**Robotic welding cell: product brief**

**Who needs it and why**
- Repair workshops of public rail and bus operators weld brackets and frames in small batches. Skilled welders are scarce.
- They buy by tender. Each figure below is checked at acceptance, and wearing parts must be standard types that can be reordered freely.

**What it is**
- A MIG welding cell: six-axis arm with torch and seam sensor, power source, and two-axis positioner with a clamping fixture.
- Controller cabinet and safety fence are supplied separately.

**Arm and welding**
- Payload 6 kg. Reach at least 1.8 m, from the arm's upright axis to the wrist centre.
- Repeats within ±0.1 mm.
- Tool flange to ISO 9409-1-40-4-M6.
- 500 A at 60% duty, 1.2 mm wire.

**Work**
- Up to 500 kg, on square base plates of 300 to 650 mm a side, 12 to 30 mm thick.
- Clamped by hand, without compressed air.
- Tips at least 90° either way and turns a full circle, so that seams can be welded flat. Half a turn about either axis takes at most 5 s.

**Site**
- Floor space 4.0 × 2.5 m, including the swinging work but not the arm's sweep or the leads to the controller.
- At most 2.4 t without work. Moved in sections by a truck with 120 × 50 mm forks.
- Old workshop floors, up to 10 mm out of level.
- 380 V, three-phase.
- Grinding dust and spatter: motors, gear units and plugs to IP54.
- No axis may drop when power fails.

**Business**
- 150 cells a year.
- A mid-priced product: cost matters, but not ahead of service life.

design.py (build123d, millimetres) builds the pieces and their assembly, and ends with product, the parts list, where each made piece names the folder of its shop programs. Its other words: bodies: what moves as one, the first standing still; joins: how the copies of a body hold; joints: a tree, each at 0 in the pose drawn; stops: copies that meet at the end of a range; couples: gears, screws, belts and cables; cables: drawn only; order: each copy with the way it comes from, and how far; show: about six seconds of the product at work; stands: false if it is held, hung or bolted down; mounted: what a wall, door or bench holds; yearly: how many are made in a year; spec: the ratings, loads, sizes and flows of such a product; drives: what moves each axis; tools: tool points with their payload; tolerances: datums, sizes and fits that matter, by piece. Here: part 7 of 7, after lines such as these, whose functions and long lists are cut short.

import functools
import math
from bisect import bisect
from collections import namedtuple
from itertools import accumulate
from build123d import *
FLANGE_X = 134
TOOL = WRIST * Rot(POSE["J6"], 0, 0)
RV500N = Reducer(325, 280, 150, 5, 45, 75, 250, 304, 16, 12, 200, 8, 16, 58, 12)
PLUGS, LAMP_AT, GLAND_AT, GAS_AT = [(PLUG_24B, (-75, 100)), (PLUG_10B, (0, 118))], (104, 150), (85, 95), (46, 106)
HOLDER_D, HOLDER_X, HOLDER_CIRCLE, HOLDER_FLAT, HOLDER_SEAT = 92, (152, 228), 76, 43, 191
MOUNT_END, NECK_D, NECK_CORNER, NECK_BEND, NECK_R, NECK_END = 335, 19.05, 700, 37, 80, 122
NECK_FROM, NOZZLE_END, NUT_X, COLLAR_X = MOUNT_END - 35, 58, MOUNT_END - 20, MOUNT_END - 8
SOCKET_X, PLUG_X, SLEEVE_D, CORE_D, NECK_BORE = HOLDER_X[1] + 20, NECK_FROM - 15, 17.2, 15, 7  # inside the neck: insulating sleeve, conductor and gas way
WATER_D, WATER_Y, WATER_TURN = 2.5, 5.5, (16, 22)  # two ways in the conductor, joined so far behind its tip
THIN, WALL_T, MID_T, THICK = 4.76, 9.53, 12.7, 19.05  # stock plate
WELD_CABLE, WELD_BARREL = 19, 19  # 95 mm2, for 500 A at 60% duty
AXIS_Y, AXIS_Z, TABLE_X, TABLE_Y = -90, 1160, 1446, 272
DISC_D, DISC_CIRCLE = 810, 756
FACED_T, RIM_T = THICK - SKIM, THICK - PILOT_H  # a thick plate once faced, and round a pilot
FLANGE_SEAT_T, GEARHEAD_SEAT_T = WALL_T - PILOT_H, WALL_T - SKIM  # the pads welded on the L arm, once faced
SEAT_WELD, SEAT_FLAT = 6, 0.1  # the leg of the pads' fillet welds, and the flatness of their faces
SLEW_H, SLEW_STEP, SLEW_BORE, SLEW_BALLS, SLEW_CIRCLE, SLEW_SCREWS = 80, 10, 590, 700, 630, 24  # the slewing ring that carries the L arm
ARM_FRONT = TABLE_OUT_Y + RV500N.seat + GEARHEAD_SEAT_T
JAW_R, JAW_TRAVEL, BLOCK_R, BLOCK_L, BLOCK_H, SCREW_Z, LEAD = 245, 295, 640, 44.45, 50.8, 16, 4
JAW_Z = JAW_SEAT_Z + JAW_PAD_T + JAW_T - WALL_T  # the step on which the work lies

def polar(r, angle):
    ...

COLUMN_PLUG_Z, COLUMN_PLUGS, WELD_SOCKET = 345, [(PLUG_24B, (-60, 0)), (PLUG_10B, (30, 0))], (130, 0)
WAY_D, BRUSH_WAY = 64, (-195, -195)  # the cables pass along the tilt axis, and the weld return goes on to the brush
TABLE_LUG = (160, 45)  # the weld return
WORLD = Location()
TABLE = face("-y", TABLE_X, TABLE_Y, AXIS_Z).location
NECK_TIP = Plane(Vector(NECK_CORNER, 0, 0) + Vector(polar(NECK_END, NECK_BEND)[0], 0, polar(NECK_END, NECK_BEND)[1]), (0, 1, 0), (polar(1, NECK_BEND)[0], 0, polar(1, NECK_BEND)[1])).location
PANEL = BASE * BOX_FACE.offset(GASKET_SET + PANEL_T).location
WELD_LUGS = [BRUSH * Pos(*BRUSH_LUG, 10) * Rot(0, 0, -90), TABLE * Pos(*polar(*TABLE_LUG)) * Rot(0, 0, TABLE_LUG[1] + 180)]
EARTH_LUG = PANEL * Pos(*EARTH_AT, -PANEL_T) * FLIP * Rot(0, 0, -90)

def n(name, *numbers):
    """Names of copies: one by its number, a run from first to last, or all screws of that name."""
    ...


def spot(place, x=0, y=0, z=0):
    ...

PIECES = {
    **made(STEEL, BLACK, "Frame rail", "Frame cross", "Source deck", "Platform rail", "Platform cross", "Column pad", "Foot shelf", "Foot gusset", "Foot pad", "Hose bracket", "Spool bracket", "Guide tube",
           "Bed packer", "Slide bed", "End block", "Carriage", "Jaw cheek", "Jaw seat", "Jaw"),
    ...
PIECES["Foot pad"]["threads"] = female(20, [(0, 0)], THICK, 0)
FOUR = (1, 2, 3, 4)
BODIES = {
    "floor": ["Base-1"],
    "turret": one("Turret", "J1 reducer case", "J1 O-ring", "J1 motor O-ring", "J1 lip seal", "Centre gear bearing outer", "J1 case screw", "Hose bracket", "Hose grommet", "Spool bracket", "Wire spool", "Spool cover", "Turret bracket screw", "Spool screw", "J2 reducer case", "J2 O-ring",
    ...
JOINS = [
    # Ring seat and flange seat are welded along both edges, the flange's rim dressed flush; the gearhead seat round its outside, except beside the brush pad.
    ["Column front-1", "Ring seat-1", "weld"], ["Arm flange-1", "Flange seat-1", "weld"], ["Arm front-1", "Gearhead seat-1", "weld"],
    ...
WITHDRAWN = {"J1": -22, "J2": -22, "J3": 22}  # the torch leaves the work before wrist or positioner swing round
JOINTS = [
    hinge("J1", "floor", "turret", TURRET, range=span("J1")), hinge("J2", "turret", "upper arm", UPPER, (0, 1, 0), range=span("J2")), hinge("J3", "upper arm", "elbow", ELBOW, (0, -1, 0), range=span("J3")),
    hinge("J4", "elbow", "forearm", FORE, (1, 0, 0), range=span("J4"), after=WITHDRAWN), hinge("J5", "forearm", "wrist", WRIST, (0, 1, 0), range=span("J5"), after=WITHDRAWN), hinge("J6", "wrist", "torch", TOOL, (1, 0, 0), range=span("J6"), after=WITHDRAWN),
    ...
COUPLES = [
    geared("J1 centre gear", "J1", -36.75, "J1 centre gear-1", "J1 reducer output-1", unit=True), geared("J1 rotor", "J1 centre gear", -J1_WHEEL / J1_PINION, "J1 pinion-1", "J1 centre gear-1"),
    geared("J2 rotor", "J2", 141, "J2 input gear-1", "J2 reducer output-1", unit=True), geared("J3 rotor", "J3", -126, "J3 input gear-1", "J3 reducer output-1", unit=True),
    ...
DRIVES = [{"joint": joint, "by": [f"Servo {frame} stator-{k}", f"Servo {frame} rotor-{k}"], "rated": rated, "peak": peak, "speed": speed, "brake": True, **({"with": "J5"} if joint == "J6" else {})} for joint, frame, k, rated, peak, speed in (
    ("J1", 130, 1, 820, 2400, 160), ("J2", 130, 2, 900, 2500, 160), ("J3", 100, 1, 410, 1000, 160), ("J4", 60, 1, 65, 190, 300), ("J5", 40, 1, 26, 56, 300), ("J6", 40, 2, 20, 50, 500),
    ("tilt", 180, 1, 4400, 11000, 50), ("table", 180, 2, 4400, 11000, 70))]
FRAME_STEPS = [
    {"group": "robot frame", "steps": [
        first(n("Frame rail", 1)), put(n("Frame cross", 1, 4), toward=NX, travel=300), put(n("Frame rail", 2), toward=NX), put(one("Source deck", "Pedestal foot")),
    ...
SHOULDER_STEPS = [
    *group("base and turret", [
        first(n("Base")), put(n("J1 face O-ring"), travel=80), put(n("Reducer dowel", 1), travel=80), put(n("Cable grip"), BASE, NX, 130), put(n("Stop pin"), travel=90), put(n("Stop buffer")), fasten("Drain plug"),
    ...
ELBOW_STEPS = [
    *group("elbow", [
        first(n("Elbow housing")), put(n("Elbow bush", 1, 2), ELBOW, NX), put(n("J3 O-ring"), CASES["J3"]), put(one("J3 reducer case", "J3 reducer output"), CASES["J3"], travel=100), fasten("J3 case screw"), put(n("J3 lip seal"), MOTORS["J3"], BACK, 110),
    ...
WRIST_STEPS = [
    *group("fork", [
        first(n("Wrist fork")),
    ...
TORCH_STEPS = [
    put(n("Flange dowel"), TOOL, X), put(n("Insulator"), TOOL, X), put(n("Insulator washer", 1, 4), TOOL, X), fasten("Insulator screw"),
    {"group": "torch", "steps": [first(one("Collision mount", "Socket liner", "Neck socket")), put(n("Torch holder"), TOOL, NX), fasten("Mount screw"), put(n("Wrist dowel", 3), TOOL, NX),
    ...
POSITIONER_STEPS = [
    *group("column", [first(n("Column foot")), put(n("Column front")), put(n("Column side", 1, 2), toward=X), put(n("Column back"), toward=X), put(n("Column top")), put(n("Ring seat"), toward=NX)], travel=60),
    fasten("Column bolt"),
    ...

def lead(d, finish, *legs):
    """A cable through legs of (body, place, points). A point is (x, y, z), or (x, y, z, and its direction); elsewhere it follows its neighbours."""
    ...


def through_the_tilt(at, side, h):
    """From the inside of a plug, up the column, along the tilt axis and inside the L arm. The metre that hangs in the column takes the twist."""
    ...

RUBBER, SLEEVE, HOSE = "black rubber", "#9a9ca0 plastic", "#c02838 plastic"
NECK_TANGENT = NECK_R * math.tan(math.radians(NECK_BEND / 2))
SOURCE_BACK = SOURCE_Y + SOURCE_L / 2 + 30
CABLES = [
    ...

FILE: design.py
    lead(WELD_CABLE, RUBBER, *through_the_tilt(WELD_SOCKET, 185, 11), ("L arm", WORLD, [(TABLE_X + 200, 500, AXIS_Z - 200), (TABLE_X - 90, 500, AXIS_Z - 215), (TABLE_X + BRUSH_WAY[0], ARM_FRONT + 12, AXIS_Z + BRUSH_WAY[1], -0.2, -1, 0.5)]),
         ("L arm", WELD_LUGS[0], [(55, 0, 10, -1, 0, 0)])),
    lead(WELD_CABLE, RUBBER, ("table", TABLE, [(0, 0, JAW_Z - 50, 0, 0, -1), (*polar(22, TABLE_LUG[1]), 65)]), ("table", WELD_LUGS[1], [(55, 0, 10, -1, 0, 0)])),
    lead(4, "#7aa832 plastic", ("floor", PANEL, [(PLUGS[0][1][0], PLUGS[0][1][1] - 8, -18, 0, 0, -1), (-30, 90, -48), (55, 88, -36)]), ("floor", EARTH_LUG, [(27.5, 0, 3.5, -1, 0, -0.6)])),
    lead(4, "steel", ("torch", TOOL, [(SOCKET_X, 0, 0, 1, 0, 0), (NECK_CORNER - NECK_TANGENT, 0, 0, 1, 0, 0)]), ("torch", TOOL * NECK_TIP, [(0, 0, NECK_TANGENT - NECK_END, 0, 0, 1), (0, 0, 18, 0, 0, 1)])),
    lead(1.2, "copper", ("torch", TOOL * NECK_TIP, [(0, 0, 18, 0, 0, 1), (0, 0, NOZZLE_END + 14, 0, 0, 1)])),
    *[lead(d, finish, ("floor", WORLD, [(x, SOURCE_BACK, 640, 0, 1, 0), (x - 10, SOURCE_BACK + 90, 530), (x - 70, y + 25, 290), (-250, y, 190), (-350, y, 30), (-520, y, d / 2, -1, 0, 0)])) for d, finish, x, y in ((20, RUBBER, -75, -570), (8, HOSE, -35, -545), (9, RUBBER, -5, -525))],
]

product = {
    "name": "Robotic welding arm cell", "yearly": 150,
    "pieces": PIECES, "bodies": BODIES, "joins": JOINS, "joints": JOINTS, "couples": COUPLES, "drives": DRIVES, "cables": CABLES,
    "stops": [{"joint": f"jaw {k}", "at": at, "between": between} for k in FOUR for at, between in ((0, [f"Jaw-{k}", "Workpiece-1"]), (JAW_TRAVEL, [f"Carriage-{k}", f"End block-{k}"]))],
    "tools": [{"on": "Tool flange-1", "at": spot(TOOL, FLANGE_X), "payload_kg": 6}, {"on": "Faceplate-1", "at": spot(TABLE, z=JAW_Z + 60), "payload_kg": 500}],
    "tolerances": {name: {"features": [{"at": [*polar(circle / 2, angle), z], "place": SEAT_FLAT / 2}]} for name, circle, angle, z in (
        ("Ring seat", SLEW_CIRCLE, 0, RIM_T), ("Flange seat", DISC_CIRCLE, 10, MID_T - FLANGE_SEAT_T), ("Gearhead seat", RV500N.case_circle, 0, GEARHEAD_SEAT_T))},
    "order": FRAME_STEPS + POSITIONER_STEPS + SHOULDER_STEPS + ELBOW_STEPS + WRIST_STEPS + TORCH_STEPS,
    "stands": False, "mounted": n("Foot pad", 1, 8) + n("Floor anchor", 1, 16),
    "show": [{"move": WITHDRAWN, "seconds": 1.2}, {"move": {"J4": -83, "J5": -25, "J6": 90, "table": 90}, "seconds": 1.3}, {"move": {"J5": -135, "tilt": -25, "J6": -60}, "seconds": 1.2},
             {"move": {"J4": 0, "J5": 0, "J6": 0, "tilt": 0, "table": 0}, "seconds": 1.2}, {"move": {"J1": 0, "J2": 0, "J3": 0}, "seconds": 1.2}, {"light": True, "seconds": 0.6}],
    # The mass is an estimate: a 240 kg arm with its frames, positioner, fixture and welding equipment
    # IP54 holds for motors, reducers and plugs; the cable ways of turret and forearm are open, and the liquid gasket under the covers isn't drawn
    "spec": {"grams": 2000000, "volts": 380, "ip": 54,
             "flows": [{"of": "gas", "bar": 0.1, "in": spot(TOOL, HOLDER_X[1] + 30), "out": spot(TOOL * NECK_TIP, 6, 0, NOZZLE_END - 4), "bore": 2},
                       {"of": "water", "bar": 3, "in": spot(TOOL, SOCKET_X + 3, WATER_Y), "out": spot(TOOL, SOCKET_X + 3, -WATER_Y), "bore": 2}]},
}
